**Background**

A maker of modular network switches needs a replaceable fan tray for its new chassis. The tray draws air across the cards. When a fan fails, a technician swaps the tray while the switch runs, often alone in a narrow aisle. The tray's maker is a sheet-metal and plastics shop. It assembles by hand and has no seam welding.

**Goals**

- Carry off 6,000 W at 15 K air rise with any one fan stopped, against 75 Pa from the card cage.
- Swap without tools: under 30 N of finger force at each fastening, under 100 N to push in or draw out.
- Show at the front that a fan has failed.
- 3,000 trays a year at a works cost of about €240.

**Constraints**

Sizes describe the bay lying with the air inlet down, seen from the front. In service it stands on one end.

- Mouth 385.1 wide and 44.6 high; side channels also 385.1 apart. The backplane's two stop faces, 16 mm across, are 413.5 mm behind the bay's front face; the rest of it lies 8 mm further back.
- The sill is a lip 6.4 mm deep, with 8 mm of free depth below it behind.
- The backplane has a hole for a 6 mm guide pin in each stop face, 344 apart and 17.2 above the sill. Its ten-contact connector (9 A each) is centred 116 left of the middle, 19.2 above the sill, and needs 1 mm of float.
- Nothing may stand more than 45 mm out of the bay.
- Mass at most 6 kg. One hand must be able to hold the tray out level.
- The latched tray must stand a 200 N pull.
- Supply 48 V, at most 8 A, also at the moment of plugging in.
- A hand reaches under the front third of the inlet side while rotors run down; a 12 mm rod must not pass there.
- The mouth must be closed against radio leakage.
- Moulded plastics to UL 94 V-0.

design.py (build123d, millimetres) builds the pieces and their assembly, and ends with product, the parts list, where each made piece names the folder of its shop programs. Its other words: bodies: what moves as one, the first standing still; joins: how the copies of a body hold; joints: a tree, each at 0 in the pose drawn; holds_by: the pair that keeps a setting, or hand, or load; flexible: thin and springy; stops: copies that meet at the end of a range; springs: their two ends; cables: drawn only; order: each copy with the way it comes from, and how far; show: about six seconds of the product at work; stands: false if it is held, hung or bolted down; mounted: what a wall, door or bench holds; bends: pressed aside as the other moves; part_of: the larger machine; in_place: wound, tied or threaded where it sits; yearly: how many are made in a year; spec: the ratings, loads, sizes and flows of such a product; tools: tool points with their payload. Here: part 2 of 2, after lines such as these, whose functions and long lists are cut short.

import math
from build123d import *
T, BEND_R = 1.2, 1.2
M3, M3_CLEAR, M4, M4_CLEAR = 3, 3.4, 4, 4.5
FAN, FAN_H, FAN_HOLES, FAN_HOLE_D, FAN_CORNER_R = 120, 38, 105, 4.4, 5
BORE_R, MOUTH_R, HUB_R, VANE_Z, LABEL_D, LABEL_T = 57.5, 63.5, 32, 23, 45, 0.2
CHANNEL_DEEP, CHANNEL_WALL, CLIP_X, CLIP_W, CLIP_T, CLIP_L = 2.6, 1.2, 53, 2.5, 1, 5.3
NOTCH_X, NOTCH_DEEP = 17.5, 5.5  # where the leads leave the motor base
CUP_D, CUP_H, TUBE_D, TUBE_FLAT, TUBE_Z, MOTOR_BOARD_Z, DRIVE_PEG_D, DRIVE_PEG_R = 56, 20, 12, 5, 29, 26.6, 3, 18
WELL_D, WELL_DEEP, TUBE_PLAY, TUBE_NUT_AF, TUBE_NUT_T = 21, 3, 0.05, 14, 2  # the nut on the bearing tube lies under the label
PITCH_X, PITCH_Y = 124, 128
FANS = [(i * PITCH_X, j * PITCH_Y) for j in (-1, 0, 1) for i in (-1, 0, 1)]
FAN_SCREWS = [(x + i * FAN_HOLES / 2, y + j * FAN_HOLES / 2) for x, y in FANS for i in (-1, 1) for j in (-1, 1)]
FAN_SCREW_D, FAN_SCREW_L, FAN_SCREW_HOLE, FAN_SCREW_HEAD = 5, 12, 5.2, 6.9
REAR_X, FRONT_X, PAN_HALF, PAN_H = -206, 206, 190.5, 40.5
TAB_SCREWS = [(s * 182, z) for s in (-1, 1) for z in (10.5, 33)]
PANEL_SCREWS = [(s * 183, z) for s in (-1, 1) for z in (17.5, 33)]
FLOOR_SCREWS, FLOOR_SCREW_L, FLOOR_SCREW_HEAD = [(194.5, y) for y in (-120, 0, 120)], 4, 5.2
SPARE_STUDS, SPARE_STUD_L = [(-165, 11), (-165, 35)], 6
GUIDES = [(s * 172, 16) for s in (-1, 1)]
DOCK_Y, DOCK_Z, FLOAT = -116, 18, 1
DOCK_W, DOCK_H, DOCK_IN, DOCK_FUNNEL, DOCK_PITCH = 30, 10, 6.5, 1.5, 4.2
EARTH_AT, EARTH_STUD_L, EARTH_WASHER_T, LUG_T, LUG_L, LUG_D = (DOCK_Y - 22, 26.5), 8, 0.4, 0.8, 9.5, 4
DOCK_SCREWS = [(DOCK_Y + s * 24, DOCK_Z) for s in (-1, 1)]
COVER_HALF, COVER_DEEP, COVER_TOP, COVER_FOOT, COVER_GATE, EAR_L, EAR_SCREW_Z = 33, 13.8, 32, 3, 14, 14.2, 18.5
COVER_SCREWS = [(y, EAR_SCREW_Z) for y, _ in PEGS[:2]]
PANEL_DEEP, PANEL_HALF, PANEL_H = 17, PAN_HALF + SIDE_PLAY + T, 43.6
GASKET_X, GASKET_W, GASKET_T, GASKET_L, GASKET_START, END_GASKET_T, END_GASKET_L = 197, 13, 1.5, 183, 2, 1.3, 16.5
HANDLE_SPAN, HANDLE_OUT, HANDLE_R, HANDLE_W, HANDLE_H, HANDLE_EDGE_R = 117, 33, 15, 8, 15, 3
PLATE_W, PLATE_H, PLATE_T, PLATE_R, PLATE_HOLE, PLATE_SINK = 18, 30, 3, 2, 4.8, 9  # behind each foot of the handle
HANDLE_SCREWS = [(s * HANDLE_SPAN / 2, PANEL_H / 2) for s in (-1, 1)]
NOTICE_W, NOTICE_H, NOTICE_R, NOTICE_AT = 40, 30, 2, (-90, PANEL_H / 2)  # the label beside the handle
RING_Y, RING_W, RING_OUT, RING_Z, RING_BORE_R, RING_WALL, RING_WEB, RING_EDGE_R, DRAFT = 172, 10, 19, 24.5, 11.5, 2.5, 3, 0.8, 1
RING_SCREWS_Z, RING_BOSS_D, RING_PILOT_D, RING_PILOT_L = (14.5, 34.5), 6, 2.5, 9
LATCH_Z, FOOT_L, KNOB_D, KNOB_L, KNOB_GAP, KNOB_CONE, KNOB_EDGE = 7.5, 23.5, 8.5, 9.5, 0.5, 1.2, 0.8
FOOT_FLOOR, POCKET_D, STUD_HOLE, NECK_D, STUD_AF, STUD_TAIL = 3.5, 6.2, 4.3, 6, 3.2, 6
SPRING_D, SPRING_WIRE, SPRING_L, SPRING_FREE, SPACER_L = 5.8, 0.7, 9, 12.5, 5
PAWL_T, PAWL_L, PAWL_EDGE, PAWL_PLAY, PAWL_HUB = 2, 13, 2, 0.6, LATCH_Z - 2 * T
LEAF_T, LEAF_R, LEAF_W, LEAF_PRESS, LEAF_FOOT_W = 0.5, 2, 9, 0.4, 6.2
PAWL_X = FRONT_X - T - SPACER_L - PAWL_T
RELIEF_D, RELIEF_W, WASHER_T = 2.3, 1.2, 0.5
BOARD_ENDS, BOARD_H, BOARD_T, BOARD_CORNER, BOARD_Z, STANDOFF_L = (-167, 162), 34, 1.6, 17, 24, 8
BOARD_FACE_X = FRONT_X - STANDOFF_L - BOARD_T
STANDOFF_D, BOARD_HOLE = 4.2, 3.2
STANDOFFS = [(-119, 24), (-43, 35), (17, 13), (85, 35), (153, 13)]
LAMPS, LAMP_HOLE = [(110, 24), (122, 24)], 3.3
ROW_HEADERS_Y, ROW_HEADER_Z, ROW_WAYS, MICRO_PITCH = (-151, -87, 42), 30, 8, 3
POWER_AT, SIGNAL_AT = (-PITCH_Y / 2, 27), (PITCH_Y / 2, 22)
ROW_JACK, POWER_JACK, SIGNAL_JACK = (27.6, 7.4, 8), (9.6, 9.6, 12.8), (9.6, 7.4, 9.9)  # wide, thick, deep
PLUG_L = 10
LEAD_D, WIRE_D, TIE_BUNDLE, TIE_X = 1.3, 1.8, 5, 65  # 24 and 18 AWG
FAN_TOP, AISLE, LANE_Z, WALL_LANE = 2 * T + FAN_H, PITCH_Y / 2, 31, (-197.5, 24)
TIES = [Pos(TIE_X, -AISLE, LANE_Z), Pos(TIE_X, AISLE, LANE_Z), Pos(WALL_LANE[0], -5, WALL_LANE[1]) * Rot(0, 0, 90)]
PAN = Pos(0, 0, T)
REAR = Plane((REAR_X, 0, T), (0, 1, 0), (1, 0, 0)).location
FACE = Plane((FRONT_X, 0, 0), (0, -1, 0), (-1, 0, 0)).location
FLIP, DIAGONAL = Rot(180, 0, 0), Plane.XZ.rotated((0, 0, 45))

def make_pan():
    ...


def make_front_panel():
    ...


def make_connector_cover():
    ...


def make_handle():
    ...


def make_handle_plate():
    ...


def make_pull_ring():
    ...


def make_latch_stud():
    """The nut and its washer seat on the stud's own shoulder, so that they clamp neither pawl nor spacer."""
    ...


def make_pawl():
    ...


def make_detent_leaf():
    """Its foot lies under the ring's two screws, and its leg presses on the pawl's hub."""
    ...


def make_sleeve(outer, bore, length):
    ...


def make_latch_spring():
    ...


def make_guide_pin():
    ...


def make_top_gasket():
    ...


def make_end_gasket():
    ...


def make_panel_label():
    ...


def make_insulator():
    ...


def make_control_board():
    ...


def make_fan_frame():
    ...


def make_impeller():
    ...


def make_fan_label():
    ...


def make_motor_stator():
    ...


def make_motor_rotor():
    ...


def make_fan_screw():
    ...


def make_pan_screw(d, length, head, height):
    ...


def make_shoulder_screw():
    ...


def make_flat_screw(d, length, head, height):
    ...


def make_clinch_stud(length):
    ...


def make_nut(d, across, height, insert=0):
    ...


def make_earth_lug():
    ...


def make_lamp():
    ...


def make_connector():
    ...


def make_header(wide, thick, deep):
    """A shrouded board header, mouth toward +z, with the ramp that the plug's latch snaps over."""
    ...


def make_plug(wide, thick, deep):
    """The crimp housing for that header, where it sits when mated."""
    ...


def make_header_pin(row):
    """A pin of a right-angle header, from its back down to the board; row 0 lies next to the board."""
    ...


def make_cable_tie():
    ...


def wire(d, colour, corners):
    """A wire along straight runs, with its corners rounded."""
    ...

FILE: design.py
def fan_lead(n, k):
    """Lead k of fan n: along its channel, down beside the frame, forward between the rows, and up into its row's plug."""
    (x, y), (row, column), s = FANS[n], divmod(n, 3), (k - 1.5) * 1.4
    a, b = (k // 2 - 0.5) * 1.4, (k % 2 - 0.5) * 1.4
    bed = FAN_TOP - CHANNEL_DEEP + LEAD_D / 2 + 0.1
    gap, low, front = x + PITCH_X / 2, 8 + b, 188 + 1.5 * column + a
    path = [(x + 11.5 + s, y - 24.5 + s / 2, 2 * T + MOTOR_BOARD_Z), (x + 12 + s, y - 26.5 + s / 2, bed - 2), (x + NOTCH_X - 2, y - 28.3 + s, bed),
            (x + CLIP_X - 1, y - 34.5 + s, bed), (gap - 3, y - 34.5 + s, bed), (gap, y - 34.5 + s, bed), (gap, y - 36 + s, bed - 2)]
    if column < 2:
        lane, z = (-AISLE - 1.4, -AISLE + 1.4, AISLE - 1.4)[row] + a, LANE_Z - 3 * column + b
        path += [(gap, y - 47, 27 + s), (gap, y - 47, 18 + s), (gap, lane - 14, 18 + s)] if row == 0 else [(gap, y - 50, z + 2 * a)]
        path += [(gap + 1 + 7 * column, lane, z - 3 * column), (150, lane, z - 3 * column), (168, lane, low + 2), (front, lane, low + 2)]
    else:
        path += [(front - 3, y - 48, 26 + s), (front - 3, y - 48, low + 2)]
    pin_y, pin_x = ROW_HEADERS_Y[row] + (3 * column + k // 2 - 3.5) * MICRO_PITCH, BOARD_FACE_X - ROW_JACK[1] / 2 + (k % 2 - 0.5) * MICRO_PITCH
    path += [(pin_x - 2, pin_y + math.copysign(5, Vector(path[-1]).Y - pin_y), low - 1), (pin_x, pin_y, low - 1), (pin_x, pin_y, ROW_HEADER_Z - ROW_JACK[2] - PLUG_L)]
    return wire(LEAD_D, ("yellow", "blue", "red", "black")[k], path)

def dock_exit(pair, row, far, z):
    """A wire leaves the back of the connector and turns, under the cover, to the height z."""
    x, y, level = REAR_X + DOCK_IN + 3.2 + 2.1 * far, DOCK_Y + (pair - 2) * DOCK_PITCH, T + DOCK_Z + (row - 0.5) * DOCK_PITCH
    return [(REAR_X + DOCK_IN - 1, y, level), (x, y, level), (x, y, z)]


def earth_wire(row):
    """From an earth contact to the lug on the rear wall."""
    x, y, z = REAR_X + T + EARTH_WASHER_T + LUG_D / 2, EARTH_AT[0] + LUG_L, T + EARTH_AT[1]
    return wire(WIRE_D, "green", dock_exit(4, row, 1 - row, z + 1 - row) + [(x + 1.8 * (1 - row), y + 8, z), (x, y + 2, z), (x, y - 1, z)])


def harness_wire(k):
    """Wires 0 to 3 carry the supply through the near aisle; 4 to 7 carry data, clock, presence and enable along the rear wall and through the far one, to pins 1 to 4 of their header."""
    a, b = (k // 2 % 2 - 0.5) * 2.1, (k % 2 - 0.5) * 2.1
    path = dock_exit(3 - k // 2, k % 2, k % 2, 11 - 2.1 * (k // 2))
    x, _, low = path[-1]
    path += [(x, DOCK_Y + COVER_HALF + 5, low)]
    if k < 4:
        (lane, z), end = POWER_AT, BOARD_FACE_X - POWER_JACK[2] - PLUG_L
        path += [(x + 4, lane - b, 14 - a), (-170, lane - b, 18 - a), (135, lane - b, 18 - a), (160, lane - 2 * b, z - 2 * a), (end, lane - 2 * b, z - 2 * a)]
    else:
        (lane, z), end, x = SIGNAL_AT, BOARD_FACE_X - SIGNAL_JACK[2] - PLUG_L, WALL_LANE[0] + b
        path += [(x, -60, WALL_LANE[1] - a), (x, 0, WALL_LANE[1] - a), (x, 25, WALL_LANE[1] - a), (x + 3, lane - b, 10 - a), (-170, lane - b, 10 - a),
                 (100, lane - b, 10 - a), (135, lane - 1.4 * a, z + 1.4 * b), (160, lane + 1.4 * b, z + 1.4 * a), (end, lane + 1.4 * b, z + 1.4 * a)]
    return wire(WIRE_D, ("red", "red", "blue", "blue", "red", "blue", "grey", "black")[k], path)


if __name__ == "__main__":
    def behind(place, depth):
        return FACE * Pos(-place[0], place[1], depth)

    frame, impeller, label, stator, rotor = make_fan_frame(), make_impeller(), make_fan_label(), make_motor_stator(), make_motor_rotor()
    fan_screw, motor_nut, tie, plate = make_fan_screw(), make_nut(TUBE_D, TUBE_NUT_AF, TUBE_NUT_T), make_cable_tie(), make_handle_plate()
    floor_screw, m4x12 = make_flat_screw(M3, FLOOR_SCREW_L, FLOOR_SCREW_HEAD, (FLOOR_SCREW_HEAD - M3_CLEAR) / 2), make_flat_screw(M4, 12, 8.96, 2.4)
    m3x6, m3x8, tapping = make_pan_screw(M3, 6, 5.6, 2.4), make_pan_screw(M3, 8, 5.6, 2.4), make_pan_screw(2.9, 9.5, 5.5, 2.4)
    ring, stud, pawl, spring, spacer, nut = make_pull_ring(), make_latch_stud(), make_pawl(), make_latch_spring(), make_sleeve(8, STUD_HOLE, SPACER_L), make_nut(M3, 5.5, 2.4, 1.6)
    leaf, washer, earth = make_detent_leaf(), make_sleeve(7, 3.2, WASHER_T), REAR * Pos(EARTH_AT)
    guide, shoulder, spare, standoff = make_guide_pin(), make_shoulder_screw(), make_clinch_stud(SPARE_STUD_L), make_sleeve(STANDOFF_D, M3, STANDOFF_L)
    top_gasket, end_gasket, lamp = make_top_gasket(), make_end_gasket(), make_lamp()
    row_header, row_plug, short_pin, long_pin = make_header(*ROW_JACK), make_plug(*ROW_JACK), make_header_pin(0), make_header_pin(1)
    seats = [Pos(x, y, 2 * T) for x, y in FANS]
    latches = [Plane((PAWL_X, s * RING_Y, LATCH_Z), (0, 1, 0), (1, 0, 0)).location for s in (-1, 1)]
    jacks = [behind((y, ROW_HEADER_Z), STANDOFF_L + BOARD_T + ROW_JACK[1] / 2) * Rot(90, 0, 0) for y in ROW_HEADERS_Y]
    ways = [jack * place for jack in jacks for place in GridLocations(MICRO_PITCH, 0, ROW_WAYS, 1)]
    power, signal = (behind(place, STANDOFF_L + BOARD_T) for place in (POWER_AT, SIGNAL_AT))
    assembly = Compound(children=[
        PAN * make_pan(),  # Pan-1
        FACE * make_front_panel(),  # Front panel-1
        *[seat * frame for seat in seats],  # Fan frame
        *[seat * impeller for seat in seats],  # Impeller
        *[seat * stator for seat in seats],  # Motor stator
        *[seat * rotor for seat in seats],  # Motor rotor
        *[seat * Pos(0, 0, FAN_H - WELL_DEEP) * motor_nut for seat in seats],  # Motor nut
        *[seat * Pos(0, 0, FAN_H) * label for seat in seats],  # Fan label
        *[PAN * Pos(p) * FLIP * fan_screw for p in FAN_SCREWS],  # Fan screw
        *[REAR * Pos(p) * FLIP * m3x8 for p in TAB_SCREWS + COVER_SCREWS],  # Rear screw
        *[REAR * Pos(p) * spare for p in SPARE_STUDS],  # Spare stud
        *[REAR * Pos(p) * FLIP * guide for p in GUIDES],  # Guide pin
        *[REAR * Pos(y, z, T) * m3x6 for y, z in GUIDES],  # Guide screw
        REAR * Pos(DOCK_Y, DOCK_Z) * make_connector(),  # Connector-1
        *[REAR * Pos(p) * FLIP * shoulder for p in DOCK_SCREWS],  # Shoulder screw
        earth * make_clinch_stud(EARTH_STUD_L),  # Earth stud-1
        earth * Pos(0, 0, T) * make_sleeve(6, 3.2, EARTH_WASHER_T),  # Earth washer-1
        earth * Pos(0, 0, T + EARTH_WASHER_T) * make_earth_lug(),  # Earth lug-1
        earth * Pos(0, 0, T + EARTH_WASHER_T + LUG_T) * nut,  # Earth nut-1
        REAR * Pos(DOCK_Y, 0, T + COVER_DEEP) * Rot(0, 180, 0) * make_connector_cover(),  # Connector cover-1
        *[Pos(p) * FLIP * floor_screw for p in FLOOR_SCREWS],  # Floor screw
        *[behind((y, z + T), 0) * FLIP * m3x6 for y, z in PANEL_SCREWS],  # Panel screw
        *[Pos(GASKET_X, s * (GASKET_START + GASKET_L / 2), PANEL_H) * top_gasket for s in (-1, 1)],  # Top gasket
        *[Pos(GASKET_X, s * PANEL_HALF, PANEL_H / 2 + t * (GASKET_START + END_GASKET_L / 2)) * Rot(-s * 90, 0, 0) * end_gasket for s in (-1, 1) for t in (-1, 1)],  # End gasket
        behind(NOTICE_AT, 0) * FLIP * make_panel_label(),  # Panel label-1
        Pos(FRONT_X, 0, PANEL_H / 2) * make_handle(),  # Handle-1
        *[behind(p, T) * plate for p in HANDLE_SCREWS],  # Handle plate
        *[behind(p, T + PLATE_T) * m4x12 for p in HANDLE_SCREWS],  # Handle screw
        *[Pos(FRONT_X, s * RING_Y, 0) * ring for s in (-1, 1)],  # Pull ring
        *[behind((s * RING_Y, LATCH_Z), T) * leaf for s in (-1, 1)],  # Detent leaf
        *[behind((s * RING_Y, z), T + LEAF_T) * tapping for s in (-1, 1) for z in RING_SCREWS_Z],  # Ring screw
        *[latch * Pos(0, 0, -STUD_TAIL) * stud for latch in latches],  # Latch stud
        *[latch * Pos(0, 0, PAWL_T + SPACER_L + T + FOOT_FLOOR) * spring for latch in latches],  # Latch spring
        *[latch * Pos(0, 0, PAWL_T) * spacer for latch in latches],  # Latch spacer
        *[latch * pawl for latch in latches],  # Pawl
        *[latch * FLIP * washer for latch in latches],  # Latch washer
        *[latch * FLIP * Pos(0, 0, WASHER_T) * nut for latch in latches],  # Lock nut
        *[behind(p, 0) * standoff for p in STANDOFFS],  # Standoff
        behind((0, 0), T) * make_insulator(),  # Insulator-1
        behind((0, 0), STANDOFF_L) * make_control_board(),  # Control board-1
        *[behind(p, STANDOFF_L + BOARD_T) * m3x6 for p in STANDOFFS],  # Board screw
        behind(LAMPS[0], STANDOFF_L - 4) * FLIP * lamp,  # Green lamp-1
        behind(LAMPS[1], STANDOFF_L - 4) * FLIP * lamp,  # Red lamp-1
        *[jack * row_header for jack in jacks],  # Row header
        *[way * short_pin for way in ways],  # Short pin
        *[way * long_pin for way in ways],  # Long pin
        *[jack * row_plug for jack in jacks],  # Row plug
        power * make_header(*POWER_JACK),  # Power header-1

        power * make_plug(*POWER_JACK),  # Power plug-1
        signal * make_header(*SIGNAL_JACK),  # Signal header-1
        signal * make_plug(*SIGNAL_JACK),  # Signal plug-1
        *[place * tie for place in TIES],  # Cable tie
    ])


def copies(name, count, first=1):
    return [f"{name}-{k}" for k in range(first, first + count)]


def put(names, way, travel):
    return {"put": names, "from": way, "travel": travel}


FRONT, BACK, ABOVE, BELOW, NEAR, FAR = [1, 0, 0], [-1, 0, 0], [0, 0, 1], [0, 0, -1], [0, -1, 0], [0, 1, 0]
STEEL = {"material": "galvanised steel DX51D", "finish": "zinc steel"}  # the blanks are also levelled and deburred before folding
MOTOR = "brushless four-wire fan motor 48 V 36 W 4000 rpm, for a fan 120 x 38 of 190 CFM 175 Pa"
ROW_HEADER = "right-angle header 2 x 8, 3.0 pitch, 5 A"
NYLON = {"material": "PA6 V0", "finish": "black plastic"}
WHITE_NYLON = {"material": "PA6 V0", "finish": "white plastic"}
ROTORS = [f"rotor {n + 1}" for n in range(len(FANS))]

product = {
    "name": "Hot-swap fan tray, nine 120 mm fans",
    "yearly": 3000,
    "part_of": "modular network switch",
    "stands": False,
    "mounted": ["Pan-1"],
    "pieces": {
        "Pan": {"folder": "pan", **STEEL},
        "Front panel": {"folder": "front_panel", **STEEL},
        "Connector cover": {"folder": "connector_cover", **STEEL},
        "Handle": {"folder": "handle", "material": "aluminium 6063-T6", "finish": "black paint"},
        "Handle plate": {"folder": "handle_plate", "material": "galvanised steel DX51D", "finish": "zinc steel"},
        "Pull ring": {"folder": "pull_ring", "material": "PA6-GF30 V0", "finish": "black plastic"},
        "Latch stud": {"folder": "latch_stud", "material": "free-cutting steel 11SMnPb30", "finish": "blackened steel"},  # black zinc plating
        "Pawl": {"folder": "pawl", "material": "steel DC01", "finish": "zinc steel"},
        "Detent leaf": {"folder": "detent_leaf", "material": "stainless spring steel 301", "finish": "stainless steel", "flexible": True},
        "Latch spring": {"folder": "latch_spring", "material": "stainless steel 304", "finish": "stainless steel"},
        "Guide pin": {"folder": "guide_pin", "material": "stainless steel 303", "finish": "stainless steel"},
        "Top gasket": {"folder": "top_gasket", "material": "foam", "finish": "#a9abad fabric"},  # both gaskets are foam in plated fabric
        "End gasket": {"folder": "end_gasket", "material": "foam", "finish": "#a9abad fabric"},
        "Panel label": {"folder": "panel_label", "material": "PET", "finish": "yellow plastic"},
        "Insulator": {"folder": "insulator", "material": "PC V0", "finish": "black plastic"},
        "Control board": {"folder": "control_board", "material": "FR4", "finish": "black plastic"},  # black solder mask
        "Fan frame": {"folder": "fan_frame", "material": "PBT-GF30 V0", "finish": "#2b2b2d plastic"},
        "Impeller": {"folder": "impeller", "material": "PBT-GF30 V0", "finish": "#2b2b2d plastic"},
        "Fan label": {"folder": "fan_label", "material": "PET", "finish": "white plastic"},
        "Motor stator": {"bought": MOTOR, "material": "steel", "finish": "copper", "grams": 135,
                         "threads": [{"male": True, "d": TUBE_D, "pitch": 1, "from": [0, 0, FAN_H - WELL_DEEP - 2], "to": [0, 0, FAN_H - LABEL_T]}]},
        "Motor rotor": {"bought": MOTOR, "material": "steel", "finish": "zinc steel", "grams": 85},
        "Motor nut": {"bought": "thin panel nut M12x1, hexagon 14, 2 thick, brass", "material": "brass", "finish": "nickel", "grams": 1.1,  # set with thread locker
                      "threads": [{"male": False, "d": TUBE_D, "pitch": 1, "from": [0, 0, 0], "to": [0, 0, TUBE_NUT_T]}]},
        "Fan screw": {"bought": "countersunk thread-forming fan screw 5 x 12", "material": "steel", "finish": "zinc steel", "grams": 1.5,
                      "threads": [{"male": True, "d": FAN_SCREW_D, "pitch": -1.6, "from": [0, 0, -1], "to": [0, 0, -FAN_SCREW_L]}]},
        "Rear screw": {"bought": "ISO7045 M3x8 with locking patch"},
        "Guide screw": {"bought": "ISO7045 M3x6 with locking patch"},
        "Board screw": {"bought": "ISO7045 M3x6 with locking patch"},
        "Handle screw": {"bought": "ISO10642 M4x12 with locking patch"},
        "Ring screw": {"bought": "TAPPING 2.9x9.5"},
        "Spare stud": {"bought": f"STUD M3x{SPARE_STUD_L}"},
        "Standoff": {"bought": "STANDOFF M3x8"},
        "Lock nut": {"bought": "ISO10511 M3"},
        "Latch washer": {"bought": "ISO7089 M3"},
        "Latch spacer": {"bought": "round spacer M4 x 5, bore 4.3, outside 8, nylon", **WHITE_NYLON, "grams": 0.2},

        "Panel screw": {"bought": "ISO7045 M3x6 with locking patch"},
        "Floor screw": {"bought": "undercut countersunk screw M3 x 4, head 5.2, with locking patch", "material": "steel", "finish": "zinc steel", "grams": 0.3,
                        "threads": [{"male": True, "d": M3, "pitch": 0.5, "from": [0, 0, -1], "to": [0, 0, -FLOOR_SCREW_L]}]},
        "Earth stud": {"bought": f"STUD M3x{EARTH_STUD_L}"},
        "Earth washer": {"bought": "toothed lock washer DIN 6798 A M3", "material": "spring steel", "finish": "zinc steel", "grams": 0.05},
        "Earth lug": {"bought": "bare crimp ring terminal M3, 1.5-2.5 mm2", "material": "copper", "finish": "tin", "grams": 0.6},
        "Earth nut": {"bought": "ISO10511 M3"},
        "Shoulder screw": {"bought": "the connector's pan head shoulder screw 4.5 x 4, M3, with locking patch", "material": "steel", "finish": "zinc steel", "grams": 1.6,
                           "threads": [{"male": True, "d": M3, "pitch": 0.5, "from": [0, 0, 0], "to": [0, 0, -4]}]},
        "Connector": {"bought": "blind-mate drawer connector, 10 contacts of 9 A, float 1", "material": "PBT-GF30 V0", "finish": "black plastic", "grams": 14},
        "Green lamp": {"bought": "LED 3", "finish": "green plastic"},
        "Red lamp": {"bought": "LED 3", "finish": "red plastic"},
        "Row header": {"bought": ROW_HEADER, **NYLON, "grams": 1.5},
        "Short pin": {"bought": ROW_HEADER, "material": "brass", "finish": "tin", "grams": 0.01},
        "Long pin": {"bought": ROW_HEADER, "material": "brass", "finish": "tin", "grams": 0.03},
        "Row plug": {"bought": "crimp plug 2 x 8, 3.0 pitch, 5 A", **NYLON, "grams": 3},
        "Power header": {"bought": "upright header 2 x 2, 4.2 pitch, 9 A", **WHITE_NYLON, "grams": 1.5},
        "Power plug": {"bought": "crimp plug 2 x 2, 4.2 pitch, 9 A", **WHITE_NYLON, "grams": 1.5},
        "Signal header": {"bought": "upright header 2 x 2, 3.0 pitch, 5 A", **NYLON, "grams": 0.8},
        "Signal plug": {"bought": "crimp plug 2 x 2, 3.0 pitch, 5 A", **NYLON, "grams": 0.8},
        "Cable tie": {"bought": "cable tie 2.5 x 100, nylon, 80 N", **WHITE_NYLON, "grams": 0.3, "flexible": True},
    },
    "bodies": {"tray": ["Pan-1"], **{name: [f"Impeller-{n}", f"Motor rotor-{n}"] for n, name in enumerate(ROTORS, 1)},
               **{f"latch {n}": [f"Latch stud-{n}", f"Pawl-{n}", f"Latch washer-{n}", f"Lock nut-{n}"] for n in (1, 2)}},
    "joins": [*[[f"{a}-{n}", f"{b}-{n}", how] for n in range(1, len(FANS) + 1)
                for a, b, how in (("Impeller", "Motor rotor", "press"), ("Impeller", "Motor rotor", "glue"), ("Fan label", "Fan frame", "glue"))],
              *[[name, "Front panel-1", "press"] for name in copies("Standoff", 5)],  # standoffs and studs clinch by a ribbed head and a groove
              *[[name, "Pan-1", "press"] for name in [*copies("Spare stud", 2), "Earth stud-1"]],
              *[[name, "Front panel-1", "weld"] for name in copies("Handle plate", 2)],  # a spot weld near each end
              *[[name, "Front panel-1", "glue"] for name in ["Insulator-1", "Panel label-1", *copies("Top gasket", 2), *copies("End gasket", 4)]],  # these and the labels are self-adhesive
              *[[name, "Control board-1", "solder"] for name in ["Green lamp-1", "Red lamp-1", "Power header-1", "Signal header-1", *copies("Row header", 3)]],  # their pins go through the board
              *[[f"{kind} plug-{n}", f"{kind} header-{n}", "snap"] for kind, n in (("Row", 1), ("Row", 2), ("Row", 3), ("Power", 1), ("Signal", 1))]],
    "joints": [*[{"name": name, "type": "hinge", "on": "tray", "moves": name, "at": [x, y, 2 * T], "axis": BELOW} for name, (x, y) in zip(ROTORS, FANS)],
               *[{"name": f"latch {n}", "type": "hinge", "on": "tray", "moves": f"latch {n}", "at": [FRONT_X, s * RING_Y, LATCH_Z], "axis": BACK, "range": [0, 90],
                  "holds_by": [f"Detent leaf-{n}", f"Pawl-{n}"]} for n, s in ((1, -1), (2, 1))]],
    "stops": [{"joint": f"latch {n}", "at": at, "between": [f"Pawl-{n}", stop]} for n in (1, 2) for at, stop in ((0, "Pan-1"), (90, "Front panel-1"))],
    "bends": [[f"Detent leaf-{n}", f"Pawl-{n}"] for n in (1, 2)],
    "springs": [{"copy": f"Latch spring-{n}", "from": ["tray", [FRONT_X + FOOT_FLOOR, s * RING_Y, LATCH_Z]],
                 "to": [f"latch {n}", [FRONT_X + FOOT_FLOOR + SPRING_L, s * RING_Y, LATCH_Z]]} for n, s in ((1, -1), (2, 1))],
    "cables": [fan_lead(n, k) for n in range(len(FANS)) for k in range(4)] + [harness_wire(k) for k in range(8)] + [earth_wire(row) for row in (0, 1)],
    "order": [
        *[{"group": f"fan {n}", "steps": [
            {"put": [f"Motor stator-{n}", f"Motor rotor-{n}"]},
            put([f"Impeller-{n}"], BELOW, 30),  # pressed on over an anvil under the shaft; the rotor is then balanced to G6.3 with putty
            put([f"Fan frame-{n}"], ABOVE, 45),
            put([f"Motor nut-{n}"], ABOVE, 10),
            put([f"Fan label-{n}"], ABOVE, 10)]} for n in range(1, len(FANS) + 1)],
        {"group": "board", "steps": [
            {"put": ["Control board-1"]},
            put(["Green lamp-1", "Red lamp-1"], FRONT, 15),
            *[put([f"Row header-{n + 1}", *copies("Short pin", ROW_WAYS, n * ROW_WAYS + 1), *copies("Long pin", ROW_WAYS, n * ROW_WAYS + 1)], BACK, 15) for n in range(3)],
            put(["Power header-1", "Signal header-1"], BACK, 20)]},
        {"group": "panel", "steps": [
            {"put": ["Front panel-1"]},
            put(copies("Handle plate", 2), BACK, 25),
            put(copies("Standoff", 5), FRONT, 15),
            put(["Insulator-1"], BACK, 25),
            put(["Handle-1", *copies("Pull ring", 2)], FRONT, 15),
            put(copies("Detent leaf", 2), BACK, 25),
            put(copies("Handle screw", 2) + copies("Ring screw", 4), BACK, 30),
            put(copies("Latch spring", 2), FRONT, 45),
            put(copies("Latch stud", 2), FRONT, 60),
            put(copies("Latch spacer", 2), BACK, 25),
            put(copies("Pawl", 2), BACK, 25),
            put(copies("Latch washer", 2), BACK, 25),
            put(copies("Lock nut", 2), BACK, 25),
            put(["@board"], BACK, 30),
            put(copies("Board screw", 5), BACK, 30),
            # The plugs hang on the tray's wires, and go in while the panel is held just off the pan
            {"put": copies("Row plug", 3), "path": [[0, 0, -6.5], [-40, 0, 0]]},
            put(["Power plug-1", "Signal plug-1"], BACK, 30)]},
        {"put": ["Pan-1"]},
        put(copies("Spare stud", 2) + ["Earth stud-1"], BACK, 15),
        *[{"put": [f"Earth {name}-1"], "path": [[15, 0, 0], [0, 0, 50]]} for name in ("washer", "lug", "nut")],
        put(copies("Guide pin", 2) + ["Connector-1"], BACK, 30),
        put(copies("Shoulder screw", 2), BACK, 25),
        {"put": copies("Guide screw", 2), "path": [[15, 0, 0], [0, 0, 50]]},
        {"put": ["Connector cover-1"], "path": [[20, 0, 0], [0, 0, 50]]},
        put(copies("Rear screw", 6), BACK, 25),
        *[put([f"@fan {n + 1}"], ABOVE, 50) for n in range(len(FANS))],
        put(copies("Fan screw", len(FAN_SCREWS)), BELOW, 20),
        put(["@panel"], FRONT, 50),
        put(copies("Panel screw", 4), FRONT, 45),
        put(copies("Floor screw", 3), BELOW, 15),
        put(copies("Top gasket", 2), ABOVE, 10),
        put(copies("End gasket", 2), NEAR, 10),
        put(copies("End gasket", 2, 3), FAR, 10),
        put(["Panel label-1"], FRONT, 10),
        {"put": copies("Cable tie", 3), "in_place": "tied"}],
    "show": [{"move": {"latch 1": 90, "latch 2": 90}, "seconds": 1.2}, {"light": True, "seconds": 0.6},
             {"move": {name: 1440 for name in ROTORS}, "seconds": 4.2, "steady": True}],
    "spec": {"volts": 48, "watts": 324, "grams": 5000, "size": [461, 386, 45],
             "mates": [["Pan-1", "fan 120 seat"], ["Fan frame-1", "fan 120"]],
             "swap": {"pull": FRONT, "grip": "Handle-1", "release": "latch 1", "tools": False},  # both latches must be opened
             "air": {"in": BELOW, "watts": 6000, "rise": 15},  # the heat of the switch's cards
             "floats": {"Connector-1": FLOAT},
             "loads": [{"on": "Handle-1", "newtons": 200, "way": FRONT}, {"on": "Pull ring-1", "newtons": 100, "way": FRONT},
                       {"on": "Handle-1", "newtons": 290, "way": BELOW, "at": [FRONT_X + HANDLE_OUT, 0, PANEL_H / 2]}]},  # the 9.6 N m of a tray that is held level
}
